**Home companion robot: pilot run**

**Who it is for**
- Families with young children who want a partner for conversation, learning games and check-ins.
- It is a child-sized wheeled humanoid service robot with a screen for a face, two arms with hands, and a torso that rises and sinks.

**Use**
- Dry rooms, 10 to 35 °C, level hard floors and short carpet, sills up to 5 mm.
- Stairs may be open. It must stop before an edge.

**Targets**
- 40 robots a year.
- Height at most 1,250 mm. Mass at most 40 kg, for two adults to carry.
- Passes a 700 mm doorway with its arms held in.
- Drives at 0.7 m/s or more.
- Screen of 10 inches or more. The head turns and nods, and its height changes by at least 130 mm.
- Reach from shoulder to fingertip of at least 430 mm, with 0.3 kg in each hand.
- 25.6 V nominal supply, 80 W average, four hours on a charge. Charges at a dock or by a cord.

**Safety**
- Stands on a 10° slope with both hands loaded.
- A 100 N push on the head breaks nothing.
- One stop button cuts all drives, and nothing may then drop suddenly.
- Moving gaps must not trap a child's finger.
- The safety file will follow ISO 13482.

**Cost and making**
- A premium product. Unit cost matters less than money tied up in tools.
- We are a start-up that assembles robots by hand from bought drives and jobbing-shop parts.
- There is money for about ten simple forming tools, and none for large moulds.
- Two people assemble it with hand tools.

## Design

**Loads that follow from the brief**

I plan for 30 kg, but my sum of the parts comes nearer to 33.4 kg, so loads use that (about 328 N). The hard cases are both arms level with 0.3 kg in each hand, a push on the head, a sill, and a stair edge at full speed.

**1. A base that stands without power**

A two-wheeled balancer would be slimmer, but it falls when the stop button cuts its drives. I take two driven wheels on the middle line and four castors at 164 x 318 mm.

Rigid wheels lose too, because castors on a sill would lift them off the floor. Each wheel therefore hangs on a sprung trailing link that drops 12 mm and rises 6. A tyre carries 60 N, which leaves about 210 N on the castors. With the castors swivelled inward they hold 210 x (159 - 15) = 30 N m in pitch.

The 75 rpm gearmotors on 203 mm tyres give 0.8 m/s. Accelerating at 0.5 m/s² takes 33.4 x 0.5 x 0.1016 / 2 = 0.85 N m a wheel, of 4 rated.

**2. Stopping before a stair**

At friction 0.4 the tyres brake with 0.4 x 120 = 48 N, or 1.44 m/s². From 0.8 m/s that is 0.08 m of delay plus 0.22 m. I allow 0.40. Two sensors in the front bar look 15° down and warn 0.44 m before a castor meets the edge. They see only ahead, so reversing and turning are held to 0.25 m/s, with six sensors under the chassis.

**3. The lift**

A belt would drop the torso if it broke. A Tr12 x 3 screw barely locks itself, so its motor also has a power-off brake. About 13 kg rises, or 128 N of the 400 N rated. At 500 rpm it moves 25 mm/s over 150 mm.

Two nested aluminium tubes guide it on eight acetal sliders. Extrusions scatter by more than the play I want, so a shim under each slider is picked for the measured pair. With 0.2 mm of play and slider rows 73 apart, the top of the head rocks by 0.2 / 73 x 636 = 1.7 mm each way.

**4. Arms: two sizes of hollow joint**

| Joint, arm level and loaded | Needs (estimated masses) | Drive gives |
|---|---|---|
| Shoulder pitch, roll | 6.5 N m | 9 (0.3 N m motor, 36:1) |
| Arm yaw, elbow | 2.4 N m | 4 (0.1 N m motor, 50:1) |
| Wrist, load 100 mm off axis | 0.3 N m | 2 (servo) |

One 60 mm module everywhere would save part numbers, but it puts over 100 g more at each elbow in bought parts alone. So the yaw and elbow modules are 48 mm. A crossed-roller bearing takes the tilting load at each output. Its rating is to be confirmed with the supplier.

The brackets are 7075 aluminium. In the upper arm the weakest section, 12 x 5 mm beside the pilot hole, would see 6,500 / 50 = 130 MPa even without the module behind it. The alloy yields near 500, but the hole's notch and fatigue aren't in that sum and have to be worked out. Hardened pins in grooves stop the joints before the cables wind up.

**5. Hands driven by tendons**

A 16 x 60 mm motor doesn't fit a 30 mm finger segment, so two motors stand in each wrist: one for the thumb, one for three fingers. The finger drum gives 0.35 N m / 4.3 mm = 81 N, or 27 N a finger. Less 4.8 N for the springs, the pad presses with 22.3 x 7.9 / 77.5 = 2.3 N. Three fingers against the thumb at friction 0.5 hold about 7 N, and 0.3 kg needs 2.9 N. The tendon's lever shrinks from 7.9 to 5.5 and 2.9 toward the tip, so that a digit presses with its pad and doesn't roll up.

**6. Head and neck**

An 11.6 inch display sits on a bent aluminium carrier. One servo turns the head through a 40:24 spur pair, which gives 3 N m. Another nods it directly, with 2 N m against an estimated 1.3. A cap screw in a fork stops the nod before the covers meet.

**7. Making forty a year**

- **Covers:** mostly sintered PA12, painted or dyed, because a mould for each would break the tool budget.
- **Base shell, skirt, head's rear shell:** large and open, so vacuum-formed ABS. Their walls taper to leave the plug.
- **Hubs:** glass-filled polyamide in a two-part mould. The cap's windows need no slide.
- **Tyres:** compression-moulded rubber.
- **Lift tubes:** extruded, with solid corners to tap.
- **Plates, trays, brackets:** laser-cut steel or aluminium, bent where needed.
- **Joint housings, shafts, flanges:** turned aluminium, with the housing's seats bored in one chucking.
- **Arm brackets:** sawn from angle, then milled.
- **Tools:** three plugs, two moulds and two extrusion dies make seven.

**8. Bought parts, power and cables**

Motors, reducers, servos, bearings, castors, cameras, display and computer are bought. The battery is 25.6 V, 15 Ah lithium iron phosphate, low in the base. Two relays in series cut the drives. The arms have no brakes. On a stop their motors are shorted through a resistor, to make them sink slowly. How fast they do sink has to be worked out from the motors' data.

Power and CAN climb the column in two coil cords. A loom, 4.5 mm thick in the shoulder and 3.5 from the yaw joint on, and a 1.8 mm camera lead run through the 7 mm bores of the arm joints. Dock contacts and charging socket have separate leads, fuses and diodes.

**Order of assembly**

1. Fit cliff sensors, wheel links, strap and posts to the chassis plate.
2. Build the lift on the deck plate and bolt it on the posts.
3. Lower the base shell, then add bumper and deck ring.
4. Fit power board and battery from below, then castors, wheel wells, skirt, column covers and wheels.
5. Mount the torso frame, electronics, neck drive and front shell.
6. Slide in each finished arm and clamp it with one screw from the open back.
7. Build the head, and close the torso's back last.

For service, two screws free the torso's back. Battery and power board come down on their trays once the robot is raised and the skirt is off.

**Check against the brief**

- **Height:** met, about 1,100 of 1,250 mm.
- **Mass:** met, 30 kg planned and about 33 by the sum, of 40.
- **Doorway:** met as drawn, 504 of 700 mm over the shoulder caps with the arms in. With their trail and radius, castors moved out to 0.29 m would sweep 2 x (290 + 15 + 15 + 25) = 690 mm before any cover, so ballast must let them stand closer. The elbows must be bent, because straight hands strike the base when the wrists turn. They must also bend before the torso sinks.
- **Speed:** met, 0.8 m/s for the 0.7 asked, straight ahead only.
- **Stair edge:** to be tested.
- **Sill of 5 mm:** missed from a standstill at a square edge. The front castors need 105 x 0.75 = 79 N, and the tyres grip with 72 N at friction 0.6. With a run-up, to be tested. Stiffer springs must give each tyre 75 N: the castors then need 89 x 0.75 = 67 N, and the tyres grip with 90. At friction 0.4 they grip with only 60, so there it takes about 80 N a tyre. These springs may only come together with castors further out: where the castors stand now, they would hold (328 - 150) x 0.144 = 26 N m in pitch instead of 30.
- **Screen, head travel, reach:** met, 11.6 inch for 10, 150 mm for 130, 492 mm for 430.
- **0.3 kg a hand:** to be tested. The sums above allow it, but tendon friction, the sharing of pull between fingers and the joint bearings' rating are open.
- **Supply and four hours:** met with a new battery, 25.6 V and 384 Wh / 80 W = 4.8 h. A sixth of that is the reserve for ageing; once it is used up, the pack must be changed.
- **Dock and cord:** contacts and socket are fitted; docking is to be tested.
- **10° slope:** missed. I estimate that it rocks forward from 9.5° and falls at 11° with loaded arms out. Sideways it leans on a link's stop earlier. The castors roll freely, so the tyres alone must hold 58 N, which takes a friction of 58 / 120 = 0.48, or 58 / 150 = 0.39 on the stiffer springs. That is hardly below the 0.4 I brake with, so the hold is to be tested on a ramp.
- **100 N on the head:** missed for a steady push. Pushed at the head's middle, the robot rocks from 30 / 0.957 = 31 N fore or aft and from 210 x (0.082 - 0.015) / 0.957 = 15 N sideways. It tips at no more than 328 x 0.144 / 0.957 = 49 N fore or aft and at most 328 x 0.215 / 0.957 = 74 N sideways, and it isn't built to survive the fall. A short knock is to be tested. The castors must move out, against this and the rocking on the slope, until they stand over 100 x 0.957 / 328 = 0.29 m from the middle on every side. A push at the head's top asks for 100 x 1.097 / 328 = 0.33 m at this mass, and the tilt on the springs for more. Ballast within the 40 kg, the springs to suit it, the doorway and the stair sensors have to be worked out with that.
- **Stop button:** to be tested. The nodding head has no brake and may drop onto its stop. Nor have the hands, whose springs may open the fingers and drop the load. The button sits on the deck, where its lead stays in the base, but an adult must stoop for it. The nod needs a servo with a power-off brake, the hands need gearheads that hold without current, and the button must move up to the torso's back, with its lead in a coil cord.
- **Finger gaps:** missed. The neck's front gap of 12 mm closes to about 2.5 when the head nods, the tyres turn 8 mm from their arches, and the covers at the elbow close on each other, as do the segments of the fingers. The shoulder slot is 5.8 mm wide, and the finger probe for children under three, 5.6 mm thick, goes in. A bellows must close the neck's gap, rubber lips the shoulder slot (to be tested with that probe) and side covers the wheel arches, and the pins must stop elbow and shoulder roll before their covers can pinch, at some cost in travel. How hard the fingers pinch has to be worked out, and their motors' current limited to suit.
- **ISO 13482:** not shown. The risk assessment has to be written and the misses here closed before it can be tested.
- **Tools:** met, seven of about ten.
- **Two people with hand tools:** to be tested. Bearings, pins and sliders also need a small press.
- **Carpet, 10 to 35 °C:** to be tested.
- **Unit cost:** not costed.

Two more weak spots remain. In shoulder roll, and with the elbow shut, the covers meet before the pins do. The joint boards may run hot at full current: their losses and the way the heat leaves the module have to be worked out.

**It can still fall on a child**

The changes asked for above aren't in the model that follows yet, and all of them hold up its release.

design.py (build123d, millimetres) builds the pieces and their assembly, and ends with product, the parts list, where each made piece names the folder of its shop programs. Its other words: bodies: what moves as one, the first standing still; joins: how the copies of a body hold; joints: a tree, each at 0 in the pose drawn; stops: copies that meet at the end of a range; couples: gears, screws, belts and cables; rolls: how it runs on the floor; springs: their two ends; cables: drawn only; order: each copy with the way it comes from, and how far; show: about six seconds of the product at work; along: threaded on before the wire is fixed; yearly: how many are made in a year; spec: the ratings, loads, sizes and flows of such a product; drives: what moves each axis; tools: tool points with their payload. Part 1 of 5:

FILE: design.py
"""Wheeled home robot: two driven wheels, a lifting torso, a two-axis screen head and two five-axis arms with tendon hands."""
import math
from collections import namedtuple
from functools import cache

from build123d import *

ADD, CUT, KEEP = Mode.ADD, Mode.SUBTRACT, Mode.INTERSECT
X, Y, Z = Vector(1, 0, 0), Vector(0, 1, 0), Vector(0, 0, 1)
SIDES = (1, -1)  # the robot's left arm and wheel lie at +x
CLEAR = {2: 2.4, 2.5: 2.9, 3: 3.4, 4: 4.5, 5: 5.5, 6: 6.6, 8: 9}  # clearance holes
PITCH = {2: 0.4, 2.5: 0.45, 3: 0.5, 4: 0.7, 5: 0.8, 6: 1, 8: 1.25}
PILOT = 2.3  # for 2.9 screws in polyamide
WALL = 2.5  # sintered covers
SEAM = 0.6  # between two covers

# ---------------------------------------------------------------- Main sizes
WHEEL_D, WHEEL_W, OVER_TYRES = 205, 55, 486
AXLE_Z = WHEEL_D / 2
BASE_N = 2.4  # fullness of the base in plan: 2 is an ellipse
SKIRT_Z, BELT_Z, SHELL_TOP, DECK_Z = 36, 72, 250, 275
# Rows are (height, half width, half length).
SKIRT_ROWS = [(SKIRT_Z, 217, 205), (38, 223, 211), (45, 227, 215), (BELT_Z, 229, 217)]
BASE_ROWS = [(BELT_Z + SEAM, 228, 216), (198, 221, 209), (243, 192, 181), (248, 187, 176), (SHELL_TOP, 181, 170)]
DECK_ROWS = [(SHELL_TOP, 179, 168), (253, 179, 168), (273, 163, 152), (DECK_Z, 159, 148)]
ARCH_R = 112
COLUMN_W, COLUMN_D, COLUMN_R, COLUMN_TOP = 212, 170, 55, 537
PANEL_W, PANEL_STRIP, PANEL_PROUD = 122, 15, 3
LIFT = 150
HEM_Z, TORSO_TOP, TORSO_SEAM = 530, 796, 66
# Rows are (height, half width, front, back, fullness).
TORSO_ROWS = [(HEM_Z, 126, -99, 100, 4.2), (538, 130, -103, 104, 4.2), (600, 137, -108, 111, 4.2), (680, 145, -111, 119, 4.2), (735, 148, -111, 122, 4.2),
              (762, 146, -106, 120, 4), (779, 138, -95, 113, 3.8), (789, 123, -80, 101, 3.6), (794, 102, -66, 85, 3.4), (TORSO_TOP, 76, -54, 64, 3.2)]
NECK_W, NECK_D, NECK_N = 116, 90, 3.2
NOD_Z = 838  # neck pitch axis
HEAD_Z, HEAD_LEAN, HEAD_SEAM = 957, 4, -56
# Rows are (depth, half width, bottom, top, fullness), in the leaning head.
# It is widest just ahead of its seam and tapers 3 degrees from there, so that the rear shell leaves its plug
HEAD_ROWS = [(-88, 158, -126, 124, 4.2), (-82, 163, -130, 129, 4.2), (-65, 170, -133, 136, 4), (-25, 168, -131, 134, 3.8), (20, 165, -127, 131, 3.7), (52, 159, -121, 126, 3.6),
             (74, 145, -110, 114, 3.5), (87, 120, -91, 93, 3.3), (94, 82, -62, 62, 3), (97, 30, -23, 23, 2.6)]
FACE_W, FACE_H, FACE_N, FACE_Y, FACE_Z = 308, 236, 4.2, -98, -4
SHOULDER_X, SHOULDER_Z = 200, 724
UPPER_ARM, FOREARM = 170, 132  # shoulder to elbow, elbow to wrist ring
BALL_R, CAP_R, UPPER_R, UPPER_END = 49, 52, 42, 123.5
BARREL_R, BAND = 43, 28  # dark middle of the elbow: radius, half width
CUFF_TOP, CUFF_END, WRIST_R = -147, -208, 39
POSE = {1: (2, 15, 12, 31, 18), -1: (2, 10, 25, 29, 0)}


# ---------------------------------------------------------------- Features
def sin(a):
    return math.sin(math.radians(a))


def cos(a):
    return math.cos(math.radians(a))


def tan(a):
    return math.tan(math.radians(a))


def circle_of(pcd, angles):
    return [(pcd / 2 * cos(a), pcd / 2 * sin(a)) for a in angles]


def corners(x, y):
    return [(x, y), (-x, y), (-x, -y), (x, -y)]


def block(xs, ys, zs, mode=ADD):
    """A box between two values on each axis."""
    add(Solid.make_box(abs(xs[1] - xs[0]), abs(ys[1] - ys[0]), abs(zs[1] - zs[0]), Plane((min(xs), min(ys), min(zs)))), mode=mode)


def rods(d, starts, way, mode=ADD):
    """Round bosses or holes, each from its start along the vector way."""
    add([Solid.make_cylinder(d / 2, way.length, Plane(Vector(s), z_dir=way)) for s in starts], mode=mode)


def holes(d, starts, way):
    rods(d, starts, way, CUT)


def at_z(spots, z):
    return [(x, y, z) for x, y in spots]


def turn(profile, mode=ADD, plane=Plane.XZ):
    """Revolves (radius, height) corners about the plane's second axis; a third number rounds that corner."""
    revolve(outline(profile, plane), Axis(plane.origin, plane.y_dir), mode=mode)


def outline(points, plane=Plane.XY):
    with BuildSketch() as sketch:
        with BuildLine():
            Polyline(*[p[:2] for p in points], close=True)
        make_face()
        for p in points:
            if len(p) > 2:
                fillet(sketch.vertices().sort_by_distance((p[0], p[1], 0))[0], p[2])
    return plane * sketch.sketch.face()


def pad(face, way, mode=ADD):
    extrude(face, way.length, dir=way.normalized(), mode=mode)


def rounded(w, h, r, plane=Plane.XY):
    """A rectangle with round corners; with r at half its height, a slot."""
    with BuildSketch() as sketch:
        SlotOverall(w, h) if 2 * r >= h else RectangleRounded(w, h, r)
    return plane * sketch.sketch.face()


def arc_slot(pcd, width, middle, swing):
    """A slot on a circle about Z; the middles of its ends lie so many degrees each way from the angle middle."""
    with BuildSketch() as sketch:
        SlotArc(Edge.make_circle(pcd / 2, start_angle=-swing, end_angle=swing), width, rotation=middle)
    return sketch.sketch.face()


def sector(radii, zs, middle, span):
    """So many degrees of a ring about Z."""
    (r0, r1), (z0, z1) = radii, zs
    revolve(outline([(r0, z0), (r1, z0), (r1, z1), (r0, z1)], Plane.XZ).rotate(Axis.Z, middle - span / 2), Axis.Z, span)


def facing(x, y, z, way):
    """The plane at a point, square to X or Y, with its second axis upright."""
    return Plane((x, y, z), x_dir=Z.cross(way), z_dir=way)


def oval(a, b, n, plane=Plane.XY, middle=0, start=-90, inset=0):
    """A closed curve between an ellipse (n = 2) and a rectangle, with half axes a and b."""
    points = []
    for t in range(start, start + 360, 9):
        u, v = [c * (abs(cos(t)) ** n + abs(sin(t)) ** n) ** (-1 / n) for c in (cos(t), sin(t))]
        normal = Vector(math.copysign(abs(u) ** (n - 1), u) / a, math.copysign(abs(v) ** (n - 1), v) / b).normalized()
        points.append(plane.from_local_coords(Vector(a * u, middle + b * v) - normal * inset))
    return Face(Wire([Edge.make_spline(points, periodic=True, parameters=list(range(41)))]))


def even(rows, count=20):
    """Rows at even steps, on curves that pass through the given ones and never overshoot them."""
    steps = [math.hypot(b[0] - a[0], max(abs(v - u) for u, v in zip(a[1:4], b[1:4]))) for a, b in zip(rows, rows[1:])]
    rates = [[(v - u) / h for u, v in zip(a, b)] for a, b, h in zip(rows, rows[1:], steps)]
    slopes = [rates[0], *([2 * p * q / (p + q) if p * q > 0 else 0 for p, q in zip(a, b)] for a, b in zip(rates, rates[1:])), rates[-1]]
    out = []
    for i in range(count):
        s, k = i * sum(steps) / (count - 1), 0
        while k < len(steps) - 1 and s > steps[k]:
            s, k = s - steps[k], k + 1
        t, h = s / steps[k], steps[k]
        out.append([(1 + 2 * t) * (1 - t) ** 2 * a + t * (1 - t) ** 2 * h * p + t * t * (3 - 2 * t) * b + t * t * (t - 1) * h * q for a, b, p, q in zip(rows[k], rows[k + 1], slopes[k], slopes[k + 1])])
    return out


def sculpted(rows, wall, plane_at):
    """A smooth body through rows, closed at the last; with a wall, the room inside it, which runs out past the first."""
    first, last = rows[0][0], rows[-1][0]
    wide, low, high = max(r[1] for r in rows), min(r[2] for r in rows), max(r[3] for r in rows)
    faces = []
    for s, half, lo, hi, n in even(rows):
        s += ((last - s) * -0.2 * bool(wall) - (s - first) * wall) / (last - first)
        half, lo, hi = half * (1 - wall / wide), lo * (1 + wall / low), hi * (1 - wall / high)
        faces.append(oval(half, (hi - lo) / 2, n, plane_at(s), (hi + lo) / 2))
    return Solid.make_loft([f.outer_wire() for f in faces])


def stepped(rows):
    """A body of the base's plan, straight from row to row; a fourth number sets a row in."""
    return Solid.make_loft([oval(a, b, BASE_N, Plane.XY.offset(z), 0, 0, sum(inset)).outer_wire() for z, a, b, *inset in rows], ruled=True)


def formed_room(rows, wall):
    """The room inside a shell of even wall, whose rows go from its rim to its flat end; it runs 8 past the rim."""
    (z0, a0, b0), (z1, a1, b1) = rows[:2]
    way, k = math.copysign(1, z1 - z0), 8 / abs(z1 - z0)
    rows = [(z0 - 8 * way, a0 + k * (a0 - a1), b0 + k * (b0 - b1)), *rows[1:]]
    slopes = [math.degrees(math.atan2(p[1] - q[1], abs(q[0] - p[0]))) for p, q in zip(rows, rows[1:])] + [90]
    mitres = [((s + t) / 2, wall / cos((t - s) / 2)) for s, t in zip(slopes[:1] + slopes, slopes)]
    return stepped([(z - way * deep * sin(angle), a, b, deep * cos(angle)) for (z, a, b), (angle, deep) in zip(rows, mitres)])


@cache
def torso_body(wall=0.0):
    return sculpted(TORSO_ROWS, wall, Plane.XY.offset)


@cache
def head_body(wall=0.0):
    return sculpted(HEAD_ROWS, wall, lambda y: Plane.XZ.offset(-y))


@cache
def head_room(wall):
    """The room inside the head's skin where that is one even wall thick."""
    rows, wires = even(HEAD_ROWS), []
    for k, (y, half, lo, hi, n) in enumerate(rows):
        a, b = rows[max(k - 1, 0)], rows[min(k + 1, len(rows) - 1)]
        slope = math.degrees(math.atan2(a[1] - b[1], b[0] - a[0]))
        wires.append(oval(half, (hi - lo) / 2, n, Plane.XZ.offset(wall * sin(slope) - y), (hi + lo) / 2, inset=wall * cos(slope)).outer_wire())
    return Solid.make_loft(wires)


ABOUT_X = Plane((0, 0, 0), x_dir=Y, z_dir=-Z)  # turn() about X


def ring(outer, inner, z0, z1):
    """A plain ring about Z."""
    with BuildPart() as part:
        rods(outer, [(0, 0, z0)], Z * (z1 - z0))
        holes(inner, [(0, 0, z0)], Z * (z1 - z0))
    return part.part


def turned(profile):
    with BuildPart() as part:
        turn(profile)
    return part.part


def drilled(face, *groups):
    """A face on Plane.XY less groups of holes, each (diameter, spots)."""
    with BuildSketch() as sketch:
        add(face)
        for d, spots in groups:
            with Locations(*spots):
                Circle(d / 2, mode=CUT)
    return sketch.sketch.face()


# A flange is bent square from the middle "at" of an edge that faces "out"; its face starts at y = 0, where the bend ends.
Flange = namedtuple("Flange", "at out width face sign flanges", defaults=(1, ()))
Sheet = namedtuple("Sheet", "face t r flanges plane", defaults=(0, (), Plane.XY))


def fold(sheet):
    face, t, r, flanges, plane = sheet
    up = plane.z_dir
    pad(plane * face, up * t)
    for f in flanges:
        at = plane.from_local_coords(f.at)
        out = plane.from_local_coords(f.out) - plane.origin
        across = out.cross(up)
        edge = Face.make_rect(f.width, t, Plane(at + up * (t / 2), x_dir=across, z_dir=out))
        revolve(edge, Axis(at + up * (t + r if f.sign > 0 else -r), across * f.sign), 90)
        end = at + (out + up) * (t + r) if f.sign > 0 else at + (out - up) * r
        fold(Sheet(f.face, t, r, f.flanges, Plane(end, x_dir=across, z_dir=out * -f.sign)))


def from_sheet(sheet):
    with BuildPart() as part:
        fold(sheet)
    return part.part


def tab(width, length, r):
    """The face of a flange with round outer corners."""
    return outline([(-width / 2, 0), (width / 2, 0), (width / 2, length, r), (-width / 2, length, r)])


HEAD = Pos(0, 0, HEAD_Z) * Rot(-HEAD_LEAN, 0, 0)


def arm_frames(side):
    """Shoulder, upper arm, elbow, forearm and hand as posed. The first three are turned half round on the right, which so shares their pieces."""
    pitch, roll, yaw, elbow, wrist = POSE[side]
    half = Rot(0, 0, 0 if side > 0 else 180)
    shoulder = Pos(side * SHOULDER_X, 0, SHOULDER_Z) * Rot(-pitch, 0, 0)
    upper = shoulder * Rot(0, -side * roll, 0)
    joint = upper * Pos(0, 0, -UPPER_ARM) * Rot(0, 0, -side * yaw)
    fore = joint * Rot(-elbow, 0, 0)
    return shoulder * half, upper * half, joint * half, fore, fore * Rot(0, 0, side * wrist)


# ---------------------------------------------------------------- Standard parts
HEADS = {"ISO4762": {2: (3.8, 2), 2.5: (4.5, 2.5), 3: (5.5, 3), 4: (7, 4), 5: (8.5, 5), 6: (10, 6), 8: (13, 8)},
         "ISO7380": {2.5: (4.7, 1.4), 3: (5.7, 1.65), 4: (7.6, 2.2), 5: (9.5, 2.75), 6: (10.5, 3.3), 8: (14, 4.4)},
         "TAPPING": {2.2: (4.2, 1.8), 2.9: (5.5, 2.4)}}
SCREW_KINDS = {"Cap screw": "ISO4762", "Button screw": "ISO7380", "Tapping screw": "TAPPING"}


def make_screw(standard, d, length):
    across, high = HEADS[standard][d]
    crown = {"ISO4762": across, "ISO7380": across * 0.5, "TAPPING": across * 0.7}[standard]
    with BuildPart() as part:
        turn([(0, -length), (d / 2, -length), (d / 2, 0), (across / 2, 0), (across / 2, high * 0.3), (crown / 2, high), (0, high)])
    return part.part


def make_bearing_ring(bore, outer, width, inside):
    """The inner or outer ring of a bearing, standing on z = 0."""
    split = bore + (outer - bore) * 0.32
    seat, race, edge = (bore / 2, split / 2, 0.25) if inside else (outer / 2, split / 2 + 0.1, -0.25)
    return turned([(race, 0), (seat + edge, 0), (seat, 0.25), (seat, width - 0.25), (seat + edge, width), (race, width)])


def make_dowel(d, length):
    r, lead = d / 2, d / 10
    return turned([(0, 0), (r - lead, 0), (r, lead), (r, length - lead), (r - lead, length), (0, length)])


def make_set_screw():
    return turned([(0, -5), (1.55, -5), (2, -4.5), (2, 0), (0, 0)])


NUTS = {3: (5.5, 2.4), 5: (8, 4.7), 8: (13, 6.8)}  # ISO 4032: across flats, height
BOND = 0.015  # gap for retaining compound, a side


def make_nut(d):
    with BuildPart() as part:
        with BuildSketch():
            RegularPolygon(NUTS[d][0] / 2, 6, major_radius=False)
            Circle(d / 2, mode=CUT)
        extrude(amount=NUTS[d][1])
    return part.part


def make_grommet(hole, t):
    """Its head bears on z = 0, and its lip on the far face of a plate t thick."""
    r = hole / 2
    return turned([(r - 3, -1.5, 0.7), (r + 2.5, -1.5, 0.7), (r + 2.5, 0), (r, 0), (r, t), (r + 0.7, t), (r - 1, t + 2), (r - 3, t + 2, 0.7)])


RISER_CORD = 8
CLIP_AXIS, CLIP_SCREW, CLIP_LEGS = RISER_CORD / 2 + 1.2, 12, 2.6  # P-clip for that cord: height of the cord, cord to screw, both legs


def make_cable_clip():
    """It stands on z = 0, and the cable runs along y."""
    with BuildPart() as part:
        pad(outline([(0, -5), (CLIP_SCREW + 5, -5, 4), (CLIP_SCREW + 5, 5, 4), (0, 5)]), Z * CLIP_LEGS)
        rods(2 * CLIP_AXIS, [(0, -5, CLIP_AXIS)], Y * 10)
        holes(RISER_CORD, [(0, -5, CLIP_AXIS)], Y * 10)
        block((2, CLIP_SCREW + 5), (-5, 5), (1.2, 1.4), CUT)
        holes(4.4, [(CLIP_SCREW, 0, 0)], Z * CLIP_LEGS)
    return part.part


# Bus servo of neck and wrists: origin on its front face, on the horn's axis.
SERVO_X, SERVO_W, SERVO_H, HORN_D, HORN_H = (-35, 15), 30, 36, 20, 6
SERVO_BOSS = (24, 2)  # a pilot round the horn, for an H7 hole
SERVO_HOLES, HORN_HOLES = corners(11.5, 11.5), circle_of(11, (45, 135, 225, 315))


def make_servo_case():
    with BuildPart() as part:
        pad(rounded(SERVO_X[1] - SERVO_X[0], SERVO_W, 2, Plane((sum(SERVO_X) / 2, 0, 0))), Z * -SERVO_H)
        add(ring(SERVO_BOSS[0] - 0.03, HORN_D + 0.6, 0, SERVO_BOSS[1]))
        holes(2.5, at_z(SERVO_HOLES, 0), Z * -6)
        holes(8.1, [(0, 0, 0)], Z * -8)
        for y in (-7, 7):  # bus sockets
            block((SERVO_X[0], SERVO_X[0] + 5), (y - 5, y + 5), (-30, -25), CUT)
    return part.part


def make_servo_horn():
    with BuildPart() as part:
        turn([(0, -7.9), (4, -7.9), (4, 0.5), (HORN_D / 2, 0.5), (HORN_D / 2, HORN_H), (0, HORN_H)])
        holes(2.5, at_z(HORN_HOLES, HORN_H), Z * -5.5)
    return part.part


# Camera modules: width, height, depth, lens pitch, lens diameter, screw pitch. The back lies on y = 0, the lenses look along -y.
Camera = namedtuple("Camera", "w h depth pitch lens screws")
HEAD_CAMERA, CHEST_CAMERA, WRIST_CAMERA = Camera(84, 24, 10, 31, 18, 46), Camera(106, 28, 20, 41, 20, 60), Camera(56, 24, 7, 16, 13, 44)


def lenses(camera):
    """Place and diameter of the two stereo lenses and the middle one."""
    return [(-camera.pitch, camera.lens), (0, camera.lens - 4), (camera.pitch, camera.lens)]


def make_camera(camera):
    with BuildPart() as part:
        pad(rounded(camera.w, camera.h, camera.h / 2 - 2, Plane.XZ), Y * -camera.depth)
        for x, d in lenses(camera):
            r, y = d / 2, camera.depth
            turn([(0, y), (r, y), (r, y + 2.6), (r - 1.5, y + 2.6), (r - 2.5, y + 1.4), (r * 0.4, y + 1.4), (r * 0.2, y + 2.2), (0, y + 2.2)], plane=Plane((x, 0, 0), x_dir=X, z_dir=-Z))
        holes(2.5, [(s * camera.screws / 2, 0, 0) for s in SIDES], Y * -5)
    return part.part


def window(face, camera):
    """A 2 mm pane with a hole for each lens."""
    return Sheet(drilled(face, *[(d + 0.6, [(x, 0)]) for x, d in lenses(camera)]), 2)


# ---------------------------------------------------------------- Joint modules
# The output face lies on z = 0 and the module runs down to -z: flange, crossed roller bearing, planetary set, motor, board, cover.
class Module(namedtuple("Module", "d flange_d flange_t pcd bolt bolt_angles bearing gear_d gear_l carrier_pcd stator_d coil_l stack gap_d rotor_bore ratio stop_pcd stop_middle stop_swing")):
    bearing_z = property(lambda m: -m.flange_t - 1.5)
    gear_z = property(lambda m: m.bearing_z - 5)
    gear_end = property(lambda m: m.gear_z - m.gear_l)
    stack_z = property(lambda m: m.gear_end - 5)
    shield_z = property(lambda m: m.gear_end - m.coil_l - 1.5)
    length = property(lambda m: 12 - m.shield_z)
    tube_z = property(lambda m: -m.flange_t - 1)
    bolts = property(lambda m: circle_of(m.pcd, m.bolt_angles))
    carrier_bolts = property(lambda m: circle_of(m.carrier_pcd, (0, 90, 180, 270)))
    dowels = property(lambda m: circle_of(m.carrier_pcd, (45, 225)))  # clock the flange on the reducer, and back up the friction of its screws
    mounts = property(lambda m: circle_of(m.d - 5, (60, 120, 240, 300)))  # M2.5, through bracket, cover and shield
    ties = property(lambda m: circle_of(m.d - 5, (0, 180)))  # M2.5, keep the module shut
    stop_z = property(lambda m: -m.flange_t - STOP_PIN_PROUD)


LARGE = Module(60, 54, 6, 45, 4, (30, 90, 150, 210, 270, 330), (30, 41), 46, 16, 20, 50, 16, 8, 35, 26, 36, 48, 30, 108)
SMALL = Module(48, 42, 5, 34, 3, (45, 135, 225, 315), (20, 31), 36, 14, 15, 38, 14, 6, 27, 18, 50, 36.5, 0, 95)
SPIGOT_D, SPIGOT_H = 26, 2  # pilot at both ends, for an H7 hole
TUBE_D, TUBE_BORE, SHAFT_BORE, SHAFT_NOSE, SUN_D = 10, 8, 11, 13, 17
TUBE_PLAY, TUBE_LEAD, TUBE_BUSH = 0.04, (0.15, 0.3), (12, 4)  # the tube is ground so much under size; its rear end runs in a bush in the rotor's shaft, which centres it while its bond sets
ROTOR_BEARING, DOWEL = (15, 21, 4), (2.5, 8)
DOWEL_HOLE = 2.6  # in the flange; retaining compound fills the gap
# A hardened pin in the flange runs in a groove in the housing, whose ends stop the joint past its range before its cables wind up.
STOP_PIN, STOP_PIN_PROUD, STOP_GROOVE = (3, 8), 3, (3.5, 3)  # diameter and length; out of the flange's back; width and depth
STOP_PIN_HOLE = 2.98  # an undersize dowel reamer's, for a press fit
JOINT_PLUG, JOINT_PLUG_AT, PIGTAIL_D = (14, 7, 4.5), 18.5, 2.6  # the board's pigtail, a pair of 0.34 mm2 and the CAN pair, ends in a plug behind the module's bracket
CUP_D, RECESS_D, JOINT_BOARD_D, JOINT_BOARD_BORE, BOARD_T = 38, 28, 37, 11.5, 1.6
JOINT_BOARD_HOLES = circle_of(32, (90, 270))
LEAD_HOLE, LEAD_HOLE_D, BUS_PAD = (-15.5, 0), 4.5, (8.7, 0)  # the motor's leads through the shield; where the pigtail leaves the board
CODE_DISC_D, CODE_TRACK_D, CODE_DISC_Z = 21, 18, -3.3  # the rotor's angle is read optically, so that the output's magnet is the only one near the board
MOUNT_THREAD = 9  # depth of the tapped holes in the housing's rear face


def make_module_housing(m):
    r, front, rear, seat, gear, stator = m.d / 2, -m.flange_t - 0.5, m.shield_z - 1, m.bearing[1] / 2, m.gear_d / 2, m.stator_d / 2
    with BuildPart() as part:
        turn([(seat - 1.5, front), (r - 0.5, front), (r, front - 0.5), (r, rear), (stator + 0.3, rear), (stator, rear + 0.3), (stator, m.stack_z), (stator - 0.7, m.stack_z),
              (stator - 0.7, m.gear_end), (gear, m.gear_end + 0.3), (gear, m.gear_z - 0.1), (seat + 0.3, m.gear_z - 0.1), (seat, m.gear_z + 0.2), (seat, m.bearing_z), (seat - 1.5, m.bearing_z)])
        holes(2.5, at_z(m.mounts + m.ties, rear), Z * MOUNT_THREAD)
        pad(Plane.XY.offset(front) * arc_slot(m.stop_pcd, STOP_GROOVE[0], m.stop_middle, m.stop_swing), Z * -STOP_GROOVE[1], CUT)
    return part.part


def make_module_flange(m):
    r, hub, spigot, end = m.flange_d / 2, m.bearing[0] / 2, SPIGOT_D / 2 - 0.02, m.gear_z + 0.1
    with BuildPart() as part:
        turn([(TUBE_BORE / 2 + 0.5, SPIGOT_H), (spigot - 0.4, SPIGOT_H), (spigot, SPIGOT_H - 0.4), (spigot, 0), (r - 0.4, 0), (r, -0.4), (r, -m.flange_t), (hub + 1.6, -m.flange_t), (hub + 1.6, m.bearing_z),
              (hub, m.bearing_z), (hub, end + 0.3), (hub - 0.3, end), (TUBE_D / 2, end), (TUBE_D / 2, m.tube_z), (TUBE_BORE / 2, m.tube_z), (TUBE_BORE / 2, SPIGOT_H - 0.5)])
        holes(m.bolt, at_z(m.bolts, 0), Z * -m.flange_t)
        holes(CLEAR[2.5], at_z(m.carrier_bolts, 0), Z * m.gear_z)
        holes(4.8, at_z(m.carrier_bolts, -m.flange_t), Z * 10)
        holes(DOWEL_HOLE, at_z(m.dowels, SPIGOT_H), Z * (m.gear_z - SPIGOT_H))
        holes(STOP_PIN_HOLE, [(m.stop_pcd / 2, 0, 0)], Z * -m.flange_t)
    return part.part


def make_module_tube(m):
    """Carries the cables through the joint, and the output's angle back to the board."""
    r, bore, top, end = (TUBE_D - TUBE_PLAY) / 2, TUBE_BORE / 2, m.tube_z, m.shield_z - 9
    taper, lead = TUBE_LEAD
    return turned([(bore, top), (r - taper, top), (r, top - lead), (r, end + lead), (r - taper, end), (bore, end)])


def make_tube_bush():
    return ring(TUBE_BUSH[0], TUBE_D + 0.03, 0, TUBE_BUSH[1])


def make_module_liner(m):
    """Keeps the cables off the metal of tube and flange."""
    return ring(TUBE_BORE - 0.1, TUBE_BORE - 1, m.shield_z - 9, SPIGOT_H)


def make_module_shaft(m):
    bore, nose, seat, rotor, journal = SHAFT_BORE / 2, SHAFT_NOSE / 2 - 0.015, m.rotor_bore / 2 - 0.015, m.stack_z + 1, ROTOR_BEARING[0] / 2
    top, front, end = m.gear_z - 6, m.gear_end + 1.5, m.shield_z + CODE_DISC_Z
    land, bush = front - ROTOR_BEARING[2], TUBE_BUSH[0] / 2
    return turned([(bore, top), (nose - 0.3, top), (nose, top - 0.3), (nose, front), (journal - 0.3, front), (journal, front - 0.3), (journal, land), (journal + 0.9, land), (journal + 0.9, land - 0.5),
                   (seat + 1, land - 0.5), (seat + 1, rotor), (seat, rotor), (seat, m.shield_z + 3.5),
                   (journal + 0.9, m.shield_z + 3.5), (journal + 0.9, m.shield_z + 2.5), (journal, m.shield_z + 2.5), (journal, end + 0.3), (journal - 0.3, end),
                   (bush + 0.3, end), (bush, end + 0.3), (bush, end + TUBE_BUSH[1]), (bore, end + TUBE_BUSH[1])])


def make_module_shield(m):
    z, r, pilot, seat = m.shield_z, m.d / 2, m.stator_d / 2 - 0.02, ROTOR_BEARING[1] / 2 + BOND
    with BuildPart() as part:
        turn([(seat + 0.3, z + 2.5), (12.5, z + 2.5), (12.5, z), (pilot - 0.3, z), (pilot, z - 0.3), (pilot, z - 1), (r, z - 1), (r, z - 10), (CUP_D / 2, z - 10), (CUP_D / 2, z - 5), (RECESS_D / 2, z - 5),
              (RECESS_D / 2, z - 2.5), (seat - 1, z - 2.5), (seat - 1, z - 1.5), (seat, z - 1.5), (seat, z + 2.2)])
        holes(CLEAR[2.5], at_z(m.mounts + m.ties, z), Z * -10)
        holes(2, at_z(JOINT_BOARD_HOLES, z), Z * -5)
        holes(LEAD_HOLE_D, at_z([LEAD_HOLE], z), Z * -5)
    return part.part


def make_module_cover(m):
    z, r, spigot, pilot = -m.length, m.d / 2, SPIGOT_D / 2 - 0.02, CUP_D / 2 - 0.03
    with BuildPart() as part:
        turn([(10, z + 2.5), (pilot, z + 2.5), (pilot, z + 2), (r, z + 2), (r, z), (spigot, z), (spigot, z - SPIGOT_H + 0.4), (spigot - 0.4, z - SPIGOT_H), (10.5, z - SPIGOT_H), (10, z - SPIGOT_H + 0.5)])
        holes(CLEAR[2.5], at_z(m.mounts + m.ties, z), Z * 2)
    return part.part


# The bought reducer is a Wolfrom set: the sun drives stepped planets, which roll in the fixed ring and in an output ring of a few teeth less.
def make_gear_ring(m):
    """Its rear hub seats the rotor's front bearing."""
    r, lip, room, seat, end = m.gear_d / 2 - 0.015, m.bearing[1] / 2 - 1.5, m.gear_d / 2 - 2.5, ROTOR_BEARING[1] / 2 + BOND, m.gear_end
    return turned([(lip, m.gear_z), (lip + 1, m.gear_z), (lip + 1, m.gear_z - 0.2), (r, m.gear_z - 0.2), (r, end), (seat + 1.5, end), (seat + 1.5, end - 2.5), (seat, end - 2.5), (seat, end + 1.5),
                   (seat - 1, end + 1.5), (seat - 1, end + 2.2), (room, end + 2.2), (room, m.gear_z - 4), (lip, m.gear_z - 4)])


def make_gear_carrier(m):
    room, boss, r, sun, end = m.gear_d / 2 - 2.7, m.bearing[0] / 2 + 1.6, m.bearing[1] / 2 - 1.8, SUN_D / 2 + 0.15, m.gear_end + 2.5
    with BuildPart() as part:
        turn([(5.3, m.gear_z), (boss, m.gear_z), (boss, m.gear_z - 0.4), (r, m.gear_z - 0.4), (r, m.gear_z - 4.3), (room, m.gear_z - 4.3), (room, end), (sun, end), (sun, m.gear_z - 5), (5.3, m.gear_z - 5)])
        holes(2.5, at_z(m.carrier_bolts, m.gear_z), Z * -5)
        holes(DOWEL[0], at_z(m.dowels, m.gear_z), Z * -DOWEL[1] / 2)
    return part.part


def make_gear_sun(m):
    return ring(SUN_D, SHAFT_NOSE, m.gear_end + 2, m.gear_z - 5.5)


def make_stator(m):
    r, gap, top, foot = m.stator_d / 2 - 0.02, m.gap_d / 2, m.stack_z, m.stack_z - m.stack
    return turned([(gap, top + 4, 1.2), (r - 1.7, top + 4, 1.2), (r - 1.7, top), (r, top), (r, foot), (r - 1.7, foot), (r - 1.7, foot - 4, 1.2), (gap, foot - 4, 1.2)])


def make_rotor(m):
    return ring(m.gap_d - 1, m.rotor_bore, m.stack_z - m.stack - 1, m.stack_z + 1)


def make_code_disc():
    """Its hub stops on the rear bearing's inner ring."""
    bore, r = ROTOR_BEARING[0] / 2 + 0.02, CODE_DISC_D / 2
    return turned([(bore, 0), (r, 0), (r, 0.5), (bore + 0.9, 0.5), (bore + 0.9, 1.8), (bore, 1.8)])


def make_joint_plug():
    with BuildPart() as part:
        Box(*JOINT_PLUG, align=(Align.CENTER, Align.CENTER, Align.MAX))
    return part.part


def make_output_magnet():
    return ring(14, TUBE_D + 0.02, 0, 2)


def make_joint_board():
    return from_sheet(Sheet(drilled(Face(Wire.make_circle(JOINT_BOARD_D / 2)), (JOINT_BOARD_BORE, [(0, 0)]), (2.2, JOINT_BOARD_HOLES)), BOARD_T))


# ---------------------------------------------------------------- Arm brackets: sawn from angle and milled
ANGLE_T, YOKE_ANGLE_T, YOKE_WEB = 5, 10, 7  # the shoulder yoke is thicker, and recessed for the two flanges
PITCH_FACE = -59  # the pitch module's output face, from the shoulder's centre
ROLL_FACE = LARGE.length / 2
YAW_FACE = 46  # above the elbow
YAW_REAR = YAW_FACE + SMALL.length - UPPER_ARM
ELBOW_FACE = 31
ELBOW_REAR = ELBOW_FACE - SMALL.length
WRIST_SEAT = -96  # the servo's face, from the elbow
YOKE_NECK = (-19, -1)  # with the cables above it, passes under the shoulder cap's rim at full roll
YOKE_TAPS = circle_of(LARGE.pcd, (60, -60))
YOKE_FILLET, YOKE_NOTCH_X = 4.5, -26.5
YOKE_RECESS, YOKE_CLOCK = LARGE.flange_d + 1, 30  # the pitch flange is turned so far, for its screws to pass the neck
CABLE_SLOT = (8, -4, -54)  # in the upper-arm bracket: width, and the middles of its ends
UPPER_HALF, ELBOW_HALF = 19, 17  # half widths
WRIST_D, WRIST_BOLTS, WRIST_FOOT = 68, corners(27.7, 11.5), -127
THIN_BEARING, IDLER = (40, 52, 7), (5, 13, 4)
HAND_BOLTS = circle_of(30, (45, 135, 225, 315))  # hand flange
WRIST_CABLE = (0, 15)
# A hardened pin in the wrist housing runs in a groove in the wrist shell, whose ends stop the hand past its range.
WRIST_STOP_PIN, WRIST_STOP_PROUD, WRIST_STOP_R, WRIST_GROOVE = (3, 16), 8, 30, (4.5, 3, 95)  # the groove's width, depth and degrees each way
# Pilots put servo, bearing and hub on one axis: the bracket's bore and its recess for the housing are bored together, and the hub is recessed for the horn.
WRIST_PILOT, HORN_RECESS, HUB_STEM = (52, 1.5), 1.5, 22.5


def paddle(end, lug=False):
    """A disc for the large flange, on a neck that runs out to x = end; a lug spreads the neck round the disc's rim."""
    with BuildSketch() as sketch:
        Circle(LARGE.flange_d / 2)
        add(outline([(0, YOKE_NECK[0]), (0, YOKE_NECK[1]), (end, YOKE_NECK[1]), (end, YOKE_NECK[0])]))
        if lug:
            with Locations(*circle_of(27, [232])):
                Circle(18)
        fillet([v for v in sketch.vertices() if end + 1 < v.X < 5], YOKE_FILLET)
        if lug:
            with Locations((YOKE_NOTCH_X - YOKE_FILLET, YOKE_NECK[1] + YOKE_FILLET)):  # the cables lie in this notch
                SlotCenterToCenter(2 * YOKE_FILLET, 2 * YOKE_FILLET, mode=CUT)
    return sketch.sketch.face()


def yoke_legs():
    """The outer faces of the cheek, on the roll flange, and of the base, on the pitch flange."""
    x, y = PITCH_FACE + YOKE_WEB - YOKE_ANGLE_T, -ROLL_FACE - ANGLE_T
    return Plane.XZ.offset(-y) * paddle(x, lug=True), Plane.YZ.offset(x) * paddle(y)


def make_shoulder_yoke():
    """Joins the flanges of the pitch and roll modules."""
    cheek, base = yoke_legs()
    x, y, t = base.center().X, cheek.center().Y, YOKE_ANGLE_T
    with BuildPart() as part:
        pad(cheek, Y * t)
        pad(base, X * t)
        block((x, x + t), (y, y + t + 0.4), (YOKE_NECK[1], 30), CUT)  # the cutter's run-out at the heel
        holes(YOKE_RECESS, [(0, -ROLL_FACE, 0)], Y * t)
        holes(YOKE_RECESS, [(PITCH_FACE, 0, 0)], X * -t)
        for d, spots in ((SPIGOT_D, [(0, 0)]), (CLEAR[4], LARGE.bolts), (3, YOKE_TAPS)):
            holes(d, [(u, y, v) for u, v in spots], Y * t)
        for d, spots in ((SPIGOT_D, [(0, 0)]), (CLEAR[4], circle_of(LARGE.pcd, [a + YOKE_CLOCK for a in LARGE.bolt_angles]))):
            holes(d, [(x, v, -u) for u, v in spots], X * t)
    return part.part


def make_upper_arm_bracket():
    """Joins the backs of the roll and yaw modules."""
    w, back = UPPER_HALF, ROLL_FACE + ANGLE_T
    with BuildPart() as part:
        with BuildSketch(Plane.XZ.offset(-back)):
            Circle(LARGE.d / 2 + 1)
            Rectangle(2 * w, 80, mode=KEEP)
            add(outline([(-w, 0), (-w, YAW_REAR), (w, YAW_REAR), (w, 0)]))
            Circle(SPIGOT_D / 2, mode=CUT)
            with Locations((0, sum(CABLE_SLOT[1:]) / 2)):
                SlotCenterToCenter(CABLE_SLOT[1] - CABLE_SLOT[2], CABLE_SLOT[0], rotation=90, mode=CUT)
            with Locations(*LARGE.mounts):
                Circle(CLEAR[2.5] / 2, mode=CUT)
        extrude(amount=ANGLE_T)
        foot = outline([(-w, back), (-w, -24, 8), (w, -24, 8), (w, back)])
        pad(Plane.XY.offset(YAW_REAR) * drilled(foot, (SPIGOT_D, [(0, 0)]), (CLEAR[2.5], SMALL.mounts)), Z * ANGLE_T)
        for s in SIDES:  # clears the heads of the yaw module's own screws
            holes(9, [(s * (SMALL.d / 2 - 1), 0, YAW_REAR)], Z * ANGLE_T)
    return part.part


def make_elbow_bracket():
    """Hangs the elbow module from the yaw flange."""
    w, back = ELBOW_HALF, ELBOW_REAR - ANGLE_T
    with BuildPart() as part:
        leg = outline([(-w, YAW_FACE), (-w, -24, 8), (w, -24, 8), (w, YAW_FACE)])
        pad(Plane.YZ.offset(back) * drilled(leg, (SPIGOT_D, [(0, 0)]), (CLEAR[2.5], SMALL.mounts), (10, [(0, 29)])), X * ANGLE_T)
        foot = outline([(back, -w), (w, -w, 5), (w, w, 5), (back, w)])
        pad(Plane.XY.offset(YAW_FACE) * drilled(foot, (SPIGOT_D, [(0, 0)]), (CLEAR[3], SMALL.bolts)), Z * -ANGLE_T)
    return part.part


def forearm_foot():
    w, out = ELBOW_HALF, ELBOW_FACE + ANGLE_T
    foot = outline([(out, -w), (out, w), (-33, w, 5), (-33, -w, 5)])
    return Plane.XY.offset(WRIST_SEAT - ANGLE_T) * drilled(foot, (SERVO_BOSS[0], [(0, 0)]), (CLEAR[2.5], SERVO_HOLES), (3, WRIST_BOLTS))


def make_forearm_bracket():
    """Runs from the elbow flange to the wrist's servo and bearing."""
    w, end = ELBOW_HALF, WRIST_SEAT - ANGLE_T
    with BuildPart() as part:
        leg = outline([(-w, end), (w, end), (w, w, 5), (-w, w, 5)])
        pad(Plane.YZ.offset(ELBOW_FACE) * drilled(leg, (SPIGOT_D, [(0, 0)]), (CLEAR[3], SMALL.bolts), (16, [(0, -48)])), X * ANGLE_T)
        pad(forearm_foot(), Z * ANGLE_T)
        holes(WRIST_PILOT[0], [(0, 0, end)], Z * WRIST_PILOT[1])
    return part.part


def make_wrist_housing():
    r, top, seat = WRIST_D / 2, WRIST_SEAT - ANGLE_T, THIN_BEARING[1] / 2 + BOND
    spigot, nose = WRIST_PILOT[0] / 2 - 0.015, top + WRIST_PILOT[1] - 0.2
    with BuildPart() as part:
        turn([(seat - 2, nose), (spigot - 0.3, nose), (spigot, nose - 0.3), (spigot, top), (r - 0.5, top), (r, top - 0.5), (r, WRIST_FOOT), (seat + 0.4, WRIST_FOOT), (seat, WRIST_FOOT + 0.4), (seat, WRIST_FOOT + 7), (seat - 2, WRIST_FOOT + 7)])
        holes(CLEAR[3], at_z(WRIST_BOLTS, top), Z * -30)
        holes(STOP_PIN_HOLE, [(0, WRIST_STOP_R, top)], Z * -30)
    return part.part

def make_wrist_hub():
    """The cable swings round its stem."""
    top, seat, end = WRIST_SEAT - HORN_H, THIN_BEARING[0] / 2 - BOND, -FOREARM - SEAM
    horn, lip = HORN_D / 2 + 0.015, top + HORN_RECESS
    with BuildPart() as part:
        turn([(0, top), (horn, top), (horn, lip - 0.3), (horn + 0.3, lip), (HUB_STEM / 2, lip), (HUB_STEM / 2, WRIST_FOOT + 7), (seat - 0.4, WRIST_FOOT + 7), (seat, WRIST_FOOT + 6.6), (seat, WRIST_FOOT), (seat + 1.5, WRIST_FOOT), (seat + 1.5, end), (8, end), (8, top - 4), (0, top - 4)])
        holes(CLEAR[2.5], at_z(HORN_HOLES, top), Z * -4)
        holes(3, at_z(HAND_BOLTS, end), Z * (WRIST_FOOT + 7 - end))
        holes(7, at_z([WRIST_CABLE], end), Z * (WRIST_FOOT + 7 - end))
    return part.part


# ---------------------------------------------------------------- Arm covers
DISH_X, DISH_R = -46.5, 41.5  # the disc that closes the torso's collar
BALL_SCREWS = circle_of(77, (68, -134))  # under the cap and the inner cover
CAP_EDGE = [(21, 54), (3, -13, 20), (3, -30, 10), (7, -48, 10), (7, -UPPER_END - 2)]  # where the cream cover ends
UPPER_SCREWS = [(y, z) for y in (-31, 31) for z in (-86, -112)]  # from the inner side
ELBOW_SCREWS = [(10, -32), (12, 32)]
FOREARM_SCREWS = [(-22, -86), (22, -64)]  # from the inner side
ELBOW_SHUT, CHEEK_R, CHEEK_X, FOREARM_R = 110, 44, 50, (46, 42)
FOREARM_LINE = -48  # seam line where the cheeks meet the tube
CHEEK_RING, BARREL_LINE = (38, 48.4), BAND - 8  # the ring on each outer cheek, with the level of its floor; a line round each rim of the elbow's barrel


def screw_seats(spots, way, grip=4):
    """Holes for 2.9 screws that cross a seam at the spots: head recess and clearance before it, pilot behind."""
    holes(6.2, [Vector(p) - way * grip for p in spots], way * -60)
    holes(3.2, spots, way * -grip)
    holes(PILOT, spots, way * 11)


def bracket_sweep(y, inset=0.0):
    """Where the upper-arm bracket passes through the ball, from hanging to 100 degrees out."""
    w = UPPER_HALF + 1 - inset
    return outline([(-w, -60), (60, -60), (60, 32 - inset), (0, 21 - inset), (-w, 0)], Plane.XZ.offset(-y))


@cache
def shoulder_ball():
    with BuildPart() as room:
        Sphere(BALL_R - 2, rotation=(0, 0, 20))
        rods(9, [(x, -60, z) for x, z in BALL_SCREWS], Y * 120, CUT)
        rods(7.5, [(x, -ROLL_FACE - ANGLE_T, z) for x, z in YOKE_TAPS], Y * -30, CUT)
    with BuildPart() as part:
        rods(2 * DISH_R, [(DISH_X, 0, 0)], X * -2)
        with BuildPart(mode=CUT):  # where the cap's rim sweeps
            Sphere(CAP_R + 0.8)
            block((-60, 0), (-60, 60), (8.5, 60), KEEP)
        Sphere(BALL_R, rotation=(0, 0, 25))
        pad(outline([(-39.5, 8.5), (-39.5, -8), (-36, YOKE_NECK[0] - 2.4), (12, YOKE_NECK[0] - 2.4), (12, 8.5)], Plane.YZ.offset(DISH_X - 2)), X * 28)  # hood over the yoke's neck
        add(room.part, mode=CUT)
        block((-60, -18), (-ROLL_FACE - ANGLE_T - 0.4, 8), (YOKE_NECK[0] - 0.4, 6.8), CUT)
        block((-40, -18), (-37.8, -30), (YOKE_NECK[1], 6.8), CUT)
        pad(bracket_sweep(ROLL_FACE - 0.4), Y * (ANGLE_T + 0.8), CUT)  # a slot too narrow for a finger
        screw_seats([(x, 0, z) for x, z in BALL_SCREWS], -Y)
        holes(CLEAR[3], [(x, -30, z) for x, z in YOKE_TAPS], Y * -30)
        holes(6, [(x, -ROLL_FACE - ANGLE_T - 4, z) for x, z in YOKE_TAPS], Y * -30)
    return part.part


def half_of(whole, plane, gap=0.0):
    with BuildPart() as part:
        add(whole)
        split(bisect_by=plane.offset(gap), keep=Keep.TOP)
    return part.part


def make_shoulder_ball_front():
    """A tongue reaches back to the bracket's slot."""
    with BuildPart() as part:
        add(shoulder_ball())
        with BuildPart(mode=CUT):
            block((-60, 60), (0, 60), (-60, 60))
            pad(bracket_sweep(0, 0.3), Y * ROLL_FACE, CUT)
    return part.part


def make_shoulder_ball_rear():
    with BuildPart() as part:
        add(half_of(shoulder_ball(), Plane.ZX))
        pad(bracket_sweep(0), Y * ROLL_FACE, CUT)
    return part.part


def upper_body(wall=0.0):
    """Shoulder cap and upper arm in one flowing line."""
    r, end = CAP_R - wall, -UPPER_END + wall * 1.5
    with BuildPart() as part:
        with BuildSketch(Plane.XZ.rotated((0, 0, 180))):
            with BuildLine():
                arc = CenterArc((0, 0), r, 90, -105)
                side = Spline(arc @ 1, (UPPER_R + 2.5 - wall, -60), (UPPER_R - wall, end), tangents=[arc % 1, (-0.03, -1)])
                Polyline(side @ 1, (0, end), (0, r))
            make_face()
        revolve(axis=Axis.Z)
        if not wall:
            fillet(part.edges().filter_by(GeomType.CIRCLE).sort_by(Axis.Z)[0], 2)  # rolled hem
    return part.part


def upper_cover(outer, inner, reach, shift):
    """The part of the upper arm's skin on one side of the seam; ribs and floor clamp the yaw module."""
    with BuildPart() as room:
        add(inner)
        rods(9, [(-60, y, z) for y, z in UPPER_SCREWS], X * 120, CUT)
        block((-60, 60), (-60, 60), (YAW_REAR - 3, YAW_REAR - 6), CUT)
        block((-60, 60), (-60, 60), (-113, -116), CUT)
    with BuildPart() as part:
        add(outer)
        add(room.part, mode=CUT)
        holes(SMALL.d, [(0, 0, -130)], Z * 70)
        holes(6, [(s * 32, 0, -130) for s in SIDES], Z * 70)  # powder outlets
        screw_seats([(CAP_EDGE[-1][0], y, z) for y, z in UPPER_SCREWS], X)
        edge = [(p[0] + shift, *p[1:]) for p in CAP_EDGE]
        pad(outline([*edge, (reach, edge[-1][1]), (reach, edge[0][1])], Plane.XZ.offset(60)), Y * 120, KEEP)
    return part.part


def make_upper_arm_cover():
    return upper_cover(upper_body(), upper_body(2), 60, 0)


def make_upper_arm_inner_cover():
    """Hugs the ball; the groove below it is the seam of the shoulder."""
    hug = BALL_R + 0.7
    outer = turned([(0, -24), (45.4, -24), (44.2, -38, 40), (41.6, -48), (44, -49.5, 1.5), (UPPER_R, -UPPER_END, 2), (0, -UPPER_END)]).rotate(Axis.Z, 20)
    with BuildPart() as inner:
        turn([(0, -20), (42, -20), (42, -36), (39.6, -48), (41.8, -53), (UPPER_R - 2, -UPPER_END + 3), (0, -UPPER_END + 3)])
        Sphere(hug)
    return upper_cover(outer, inner.part, -60, -SEAM)


@cache
def elbow_barrel():
    top, neck = YAW_FACE - 0.4, 39
    with BuildPart() as room:
        rods(2 * BARREL_R - 4, [(2 - BAND, 0, 0)], X * (2 * BAND - 8))
        rods(2 * neck - 4, [(0, 0, 0)], Z * (top - 2))
        block((2 - BAND, BAND - 6), (-60, 60), (-60, 60), KEEP)
        rods(9, [(x, -60, z) for x, z in ELBOW_SCREWS], Y * 120, CUT)
    with BuildPart() as part:
        rods(2 * BARREL_R, [(-BAND, 0, 0)], X * 2 * BAND)
        fillet(part.edges().filter_by(GeomType.CIRCLE), 2)
        for s in SIDES:
            add(ring(2 * BARREL_R + 2, 2 * BARREL_R - 1, BARREL_LINE - 0.5, BARREL_LINE + 0.5).rotate(Axis.Y, s * 90), mode=CUT)
        rods(2 * neck, [(0, 0, 0)], Z * top)
        block((-BAND, BAND), (-60, 60), (-60, 60), KEEP)
        add(room.part, mode=CUT)
        holes(SMALL.d, [(0, 0, 0)], X * 40)  # clamps the elbow module
        holes(SMALL.d + 6, [(0, 0, 0)], X * -40)
        block((-40, ELBOW_HALF + 0.6), (-ELBOW_HALF - 0.6, ELBOW_HALF + 0.6), (YAW_FACE - 9, 60), CUT)
        block((-40, -20), (-ELBOW_HALF - 0.6, ELBOW_HALF + 0.6), (-25, 60), CUT)
        screw_seats([(x, 0, z) for x, z in ELBOW_SCREWS], -Y)
    return part.part


def make_elbow_cover_front():
    return half_of(elbow_barrel(), Plane.XZ, 0.2)


def make_elbow_cover_rear():
    return half_of(elbow_barrel(), Plane.ZX, 0.2)


def forearm_body(wall=0.0):
    """A tube with a domed cheek on each side of the elbow."""
    shut = Vector(0, -sin(ELBOW_SHUT), cos(ELBOW_SHUT))
    r, x, inside = CHEEK_R - wall, CHEEK_X - wall, BAND + 0.7 - 2 * wall
    with BuildPart() as part:
        end = -FOREARM - bool(wall)
        turn([(0, -16 - wall), (FOREARM_R[0] - wall, -16 - wall, 5 - wall), (FOREARM_R[0] - wall, -60, 300), (FOREARM_R[1] - wall, end), (0, end)], plane=Plane.YZ)
        # The dish in front lets the elbow close to 110 degrees
        holes(2 * (UPPER_R + 1.5 + wall), [shut * (YAW_FACE - 1 - wall)], shut * 90)
        for s in SIDES:
            turn([(0, s * inside), (r, s * inside), (r, s * (BAND + 2)), (r - 7, s * (x - 7), 14), (r - 27, s * x, 40), (0, s * x)] if not wall else
                 [(0, s * inside), (r, s * inside), (r - 0.4, s * (BAND + 2)), (r - 6.5, s * (x - 6.6), 12), (r - 25, s * x, 38), (0, s * x)], plane=ABOUT_X)
    return part.part


@cache
def forearm_shell():
    """The left forearm's skin; a rib clamps the wrist housing."""
    with BuildPart() as room:
        add(forearm_body(2))
        rods(9, [(-60, y, z) for y, z in FOREARM_SCREWS], X * 120, CUT)
        block((-60, 60), (-60, 60), (-108, -112), CUT)
    with BuildPart() as part:
        add(forearm_body())
        add(room.part, mode=CUT)
        gap = BAND + 0.7
        holes(2 * CHEEK_R + 1, [(-gap, 0, 0)], X * 2 * gap)
        with Locations(Rot(ELBOW_SHUT, 0, 0)):
            Box(2 * gap, 80, YAW_FACE + 1, align=(Align.CENTER, Align.CENTER, Align.MIN), mode=CUT)
        holes(WRIST_D, [(0, 0, -106)], Z * -8)
        add(ring(2 * FOREARM_R[0] + 4, 2 * FOREARM_R[0] - 1, FOREARM_LINE - 0.5, FOREARM_LINE + 0.5), mode=CUT)
        add(ring(CHEEK_RING[0] + 2, CHEEK_RING[0], CHEEK_RING[1], CHEEK_X).rotate(Axis.Y, 90), mode=CUT)
        screw_seats([(0, y, z) for y, z in FOREARM_SCREWS], X)
    return part.part


def mirrored(shape):
    with BuildPart() as part:
        add(shape)
        mirror(about=Plane.YZ, mode=Mode.REPLACE)
    return part.part


def make_left_forearm_outer_cover():
    return half_of(forearm_shell(), Plane.YZ, 0.2)


def make_left_forearm_inner_cover():
    return half_of(forearm_shell(), Plane.ZY, 0.2)


def make_right_forearm_outer_cover():
    return mirrored(make_left_forearm_outer_cover())


def make_right_forearm_inner_cover():
    return mirrored(make_left_forearm_inner_cover())


# ---------------------------------------------------------------- Hand, drawn from the elbow's centre; the left one has its fingers at +x
HAND_TOP, PALM_Z = -FOREARM - SEAM, CUFF_END - 4
PALM_SCREWS, CUFF_SCREWS = [(0, -35), (0, 35)], [(-22, -39), (22, -39)]
CUFF_W, CUFF_FRONT, CUFF_BACK = 92, -57, 22
WRIST_WINDOW, WRIST_LENS_Z, CUFF_BROW = (68, 36, 9), -183, 12
KNUCKLE_X, KNUCKLE_Z, FINGER_YS, THUMB_Y = 23, -234, (-19, 0, 19), -19
FINGER_W, FINGER_R, TONGUE_W, TONGUE_R, SEGMENT, TIP = 18, 9.5, 11.2, 8, 30, 28
FORK_W, FORK_ROOF, TONGUE_SLOT = 12, 9.2, 7.4  # sheave and spring lie side by side in the tongue's slot
HEEL = (2, 7)  # from the pin toward the digit's back; the spring opens each joint until this heel meets the fork's roof
FINGER_POSE, THUMB_POSE, CURL = -6, -20, 25  # knuckles, and each further joint
PIN_D, PIN_EYE, PIN_KNURL = 3, 3.3, 3  # a solid pin; its knurled end bites into one cheek of the fork, and the tongue swings on its shank
KNUCKLE_W = FINGER_YS[-1] - FINGER_YS[0] + FINGER_W  # one pin carries the three fingers
KNUCKLE_RANGE = (-62, 27)
# The tendon takes one turn round a flanged sheave on each pin. Their levers shrink toward the tip as the pad's do, so that a digit presses and doesn't roll up.
Phalanx = namedtuple("Phalanx", "name lever rim wire wind_up lean stop")  # lean: of the spring's fixed leg; stop: the angle at which the heel meets
KNUCKLE, MIDDLE, FINGERTIP = Phalanx("Knuckle", 7.9, 8.8, 0.7, 100, 0, KNUCKLE_RANGE[0]), Phalanx("Finger", 5.5, 7.5, 0.7, 70, CURL, 0), Phalanx("Fingertip", 2.9, 5, 0.6, 70, CURL, 0)
TENDON_Y, TENDON_D, SHEAVE_W, SHEAVE_GROOVE, SHEAVE_BORE = 2.1, 0.6, 3, 1.4, PIN_D + 0.1
TENDON_WAY = (5.5, 5.4, 2.4)  # through a segment, clear of the tendon all round: from the middle, length, width
ADJUSTER_Z, ADJUSTER_L = -23, 8  # the tendon is knotted in a hollow screw in the fingertip, which sets its length by 4 either way
SPRING_X, COIL_Y, SPRING_LEG, LEG_Y = 4, -1.55, 14, 1.6  # coil radius and middle, and the legs' length and distance from that middle
# Both motors stand upright in the wrist on one plate
HAND_MOTOR_D, HAND_MOTOR_L, HAND_GEARHEAD_L, HAND_MOTOR_Z, DRUM_R = 16, 60, 27, -200, 4  # the length is over gearhead, motor and encoder
FINGERS_MOTOR, THUMB_MOTOR, HAND_MOTOR_HOLES = (-7, 0), (-19.5, 13), [(-5.5, 0), (5.5, 0)]
MOTOR_PLATE_T, MOTOR_PLATE_SCREWS = 3, [(-26, 0), (-7, -20), (-7, 20)]
DRUM_BEARING_Z = 14  # from the motor's face; this bearing takes seven tenths of the tendons' pull
DRUM_Z, DRUM_GROOVE, DRUM_RIM, DRUM_KNOT = (5.6, DRUM_BEARING_Z + IDLER[2]), (9.4, 12.6), 6.3, 1.5
DRUM_PULL, DRUM_SEAT_D = DRUM_R + TENDON_D / 2, IDLER[1] + 0.1  # the seat is reamed, with room for the adhesive
PALM_FLOOR, GUIDE_Z, GUIDE_PIN = HAND_MOTOR_Z - DRUM_BEARING_Z, HAND_MOTOR_Z - sum(DRUM_GROOVE) / 2 - MIDDLE.lever, 10
HAND_BOARD, HAND_BOARD_HOLES, HAND_BOARD_AT = (44, 42), [(15, 9), (-15, -9)], Plane((3, 0, -178), x_dir=-Y, z_dir=X)
HAND_PLUGS = {"bus": (0, 15.5), "fingers": (-16.8, 3), "thumb": (16.8, -3)}


def make_wrist_shell():
    wide, deep, swing = WRIST_GROOVE
    with BuildPart() as room:
        rods(2 * WRIST_R - 5, [(0, 0, HAND_TOP - 3)], Z * -80)
        add(ring(2 * WRIST_R, 2 * (WRIST_STOP_R - wide), HAND_TOP - deep - 2, HAND_TOP), mode=CUT)  # backs the stop's groove
        for _, y in PALM_SCREWS:
            block((-4, 4), (y * 0.88, y * 1.3), (CUFF_END, CUFF_END + 14), CUT)
    with BuildPart() as part:
        turn([(0, HAND_TOP), (WRIST_R + 2, HAND_TOP, 1), (WRIST_R + 1, CUFF_TOP), (WRIST_R, CUFF_TOP), (WRIST_R, CUFF_END), (0, CUFF_END)])
        block((-0.4, 0.4), (-WRIST_R - 0.5, -50), (HAND_TOP, CUFF_TOP), CUT)  # seam line on the ring
        add(ring(2 * WRIST_R + 6, 2 * WRIST_R + 2.4, HAND_TOP - 4, HAND_TOP - 3), mode=CUT)  # and the line below its lip
        add(room.part, mode=CUT)
        holes(CLEAR[3], at_z(HAND_BOLTS, HAND_TOP), Z * -3)
        holes(8, at_z([WRIST_CABLE], HAND_TOP), Z * -3)
        pad(Plane.XY.offset(HAND_TOP) * arc_slot(2 * WRIST_STOP_R, wide, 90, swing), Z * -deep, CUT)
        holes(PILOT, at_z(PALM_SCREWS, CUFF_END), Z * 11)
        holes(8, [(0, -30, WRIST_LENS_Z + 6)], Y * -12)  # camera lead
    return part.part


def make_wrist_cuff():
    high = CUFF_TOP - CUFF_END - 0.2
    back = CUFF_FRONT + 3 + WRIST_CAMERA.depth
    with BuildPart() as part:
        pad(outline([(-CUFF_W / 2 + 3, CUFF_FRONT, 16), (CUFF_W / 2 - 3, CUFF_FRONT, 16), (CUFF_W / 2 + 3, 0, 70), (32, 36), (-32, 36), (-CUFF_W / 2 - 3, 0, 70)], Plane.XY.offset(CUFF_END)), Z * high)
        split(bisect_by=Plane((0, CUFF_FRONT, CUFF_TOP - CUFF_BROW), z_dir=(0, -CUFF_BROW, 40 - CUFF_FRONT)), keep=Keep.BOTTOM)  # the top falls toward the camera
        fillet([e for e in part.edges().filter_by(Axis.Z, reverse=True) if e.center().Y < 35], 5)
        holes(2 * WRIST_R + 0.6, [(0, 0, CUFF_END)], Z * high)
        block((-60, 60), (CUFF_BACK, 60), (CUFF_END, CUFF_TOP), CUT)
        pad(rounded(72, 40, 4, Plane((0, back + 22.5, CUFF_END + 13))), Z * (high - 16 - CUFF_BROW), CUT)  # hollow behind the camera
        pad(rounded(WRIST_WINDOW[0] + 0.4, WRIST_WINDOW[1] + 0.4, WRIST_WINDOW[2], facing(0, CUFF_FRONT, WRIST_LENS_Z, -Y)), Y * 3, CUT)
        pad(rounded(WRIST_CAMERA.w + 1, WRIST_CAMERA.h + 1, 10, facing(0, CUFF_FRONT, WRIST_LENS_Z, -Y)), Y * (back - CUFF_FRONT), CUT)
        holes(CLEAR[2.5], [(s * WRIST_CAMERA.screws / 2, back, WRIST_LENS_Z) for s in SIDES], Y * 3)
        holes(8, [(0, back, WRIST_LENS_Z + 6)], Y * 3)
        holes(PILOT, at_z(CUFF_SCREWS, CUFF_END), Z * 11)
        for s in SIDES:  # shallow panel on each side, and the outline of a latch below it
            pad(rounded(20, 30, 3, facing(s * (CUFF_W / 2 + 0.2), -2, CUFF_END + 30, X * s)), X * s * 5, CUT)
            block((s * (CUFF_W / 2 - 1.2), s * CUFF_W), (-12, 8), (CUFF_END + 11, CUFF_END + 12.5), CUT)
            block((s * (CUFF_W / 2 - 1.2), s * CUFF_W), (-12, -11), (CUFF_END, CUFF_END + 12), CUT)
            block((s * (CUFF_W / 2 - 0.4), s * CUFF_W), (-12, 8), (CUFF_END + 33, CUFF_END + 34), CUT)  # a line parts the panel
    return part.part


def wrist_window():
    return window(rounded(*WRIST_WINDOW), WRIST_CAMERA)


def make_wrist_window():
    return from_sheet(wrist_window())


def knuckle(x, y, angle):
    """The frame of a digit's first joint: the digit runs down its -z and curls toward its -x."""
    return Pos(x, y, KNUCKLE_Z) * Rot(0, 0, 0 if x > 0 else 180) * Rot(0, angle, 0)
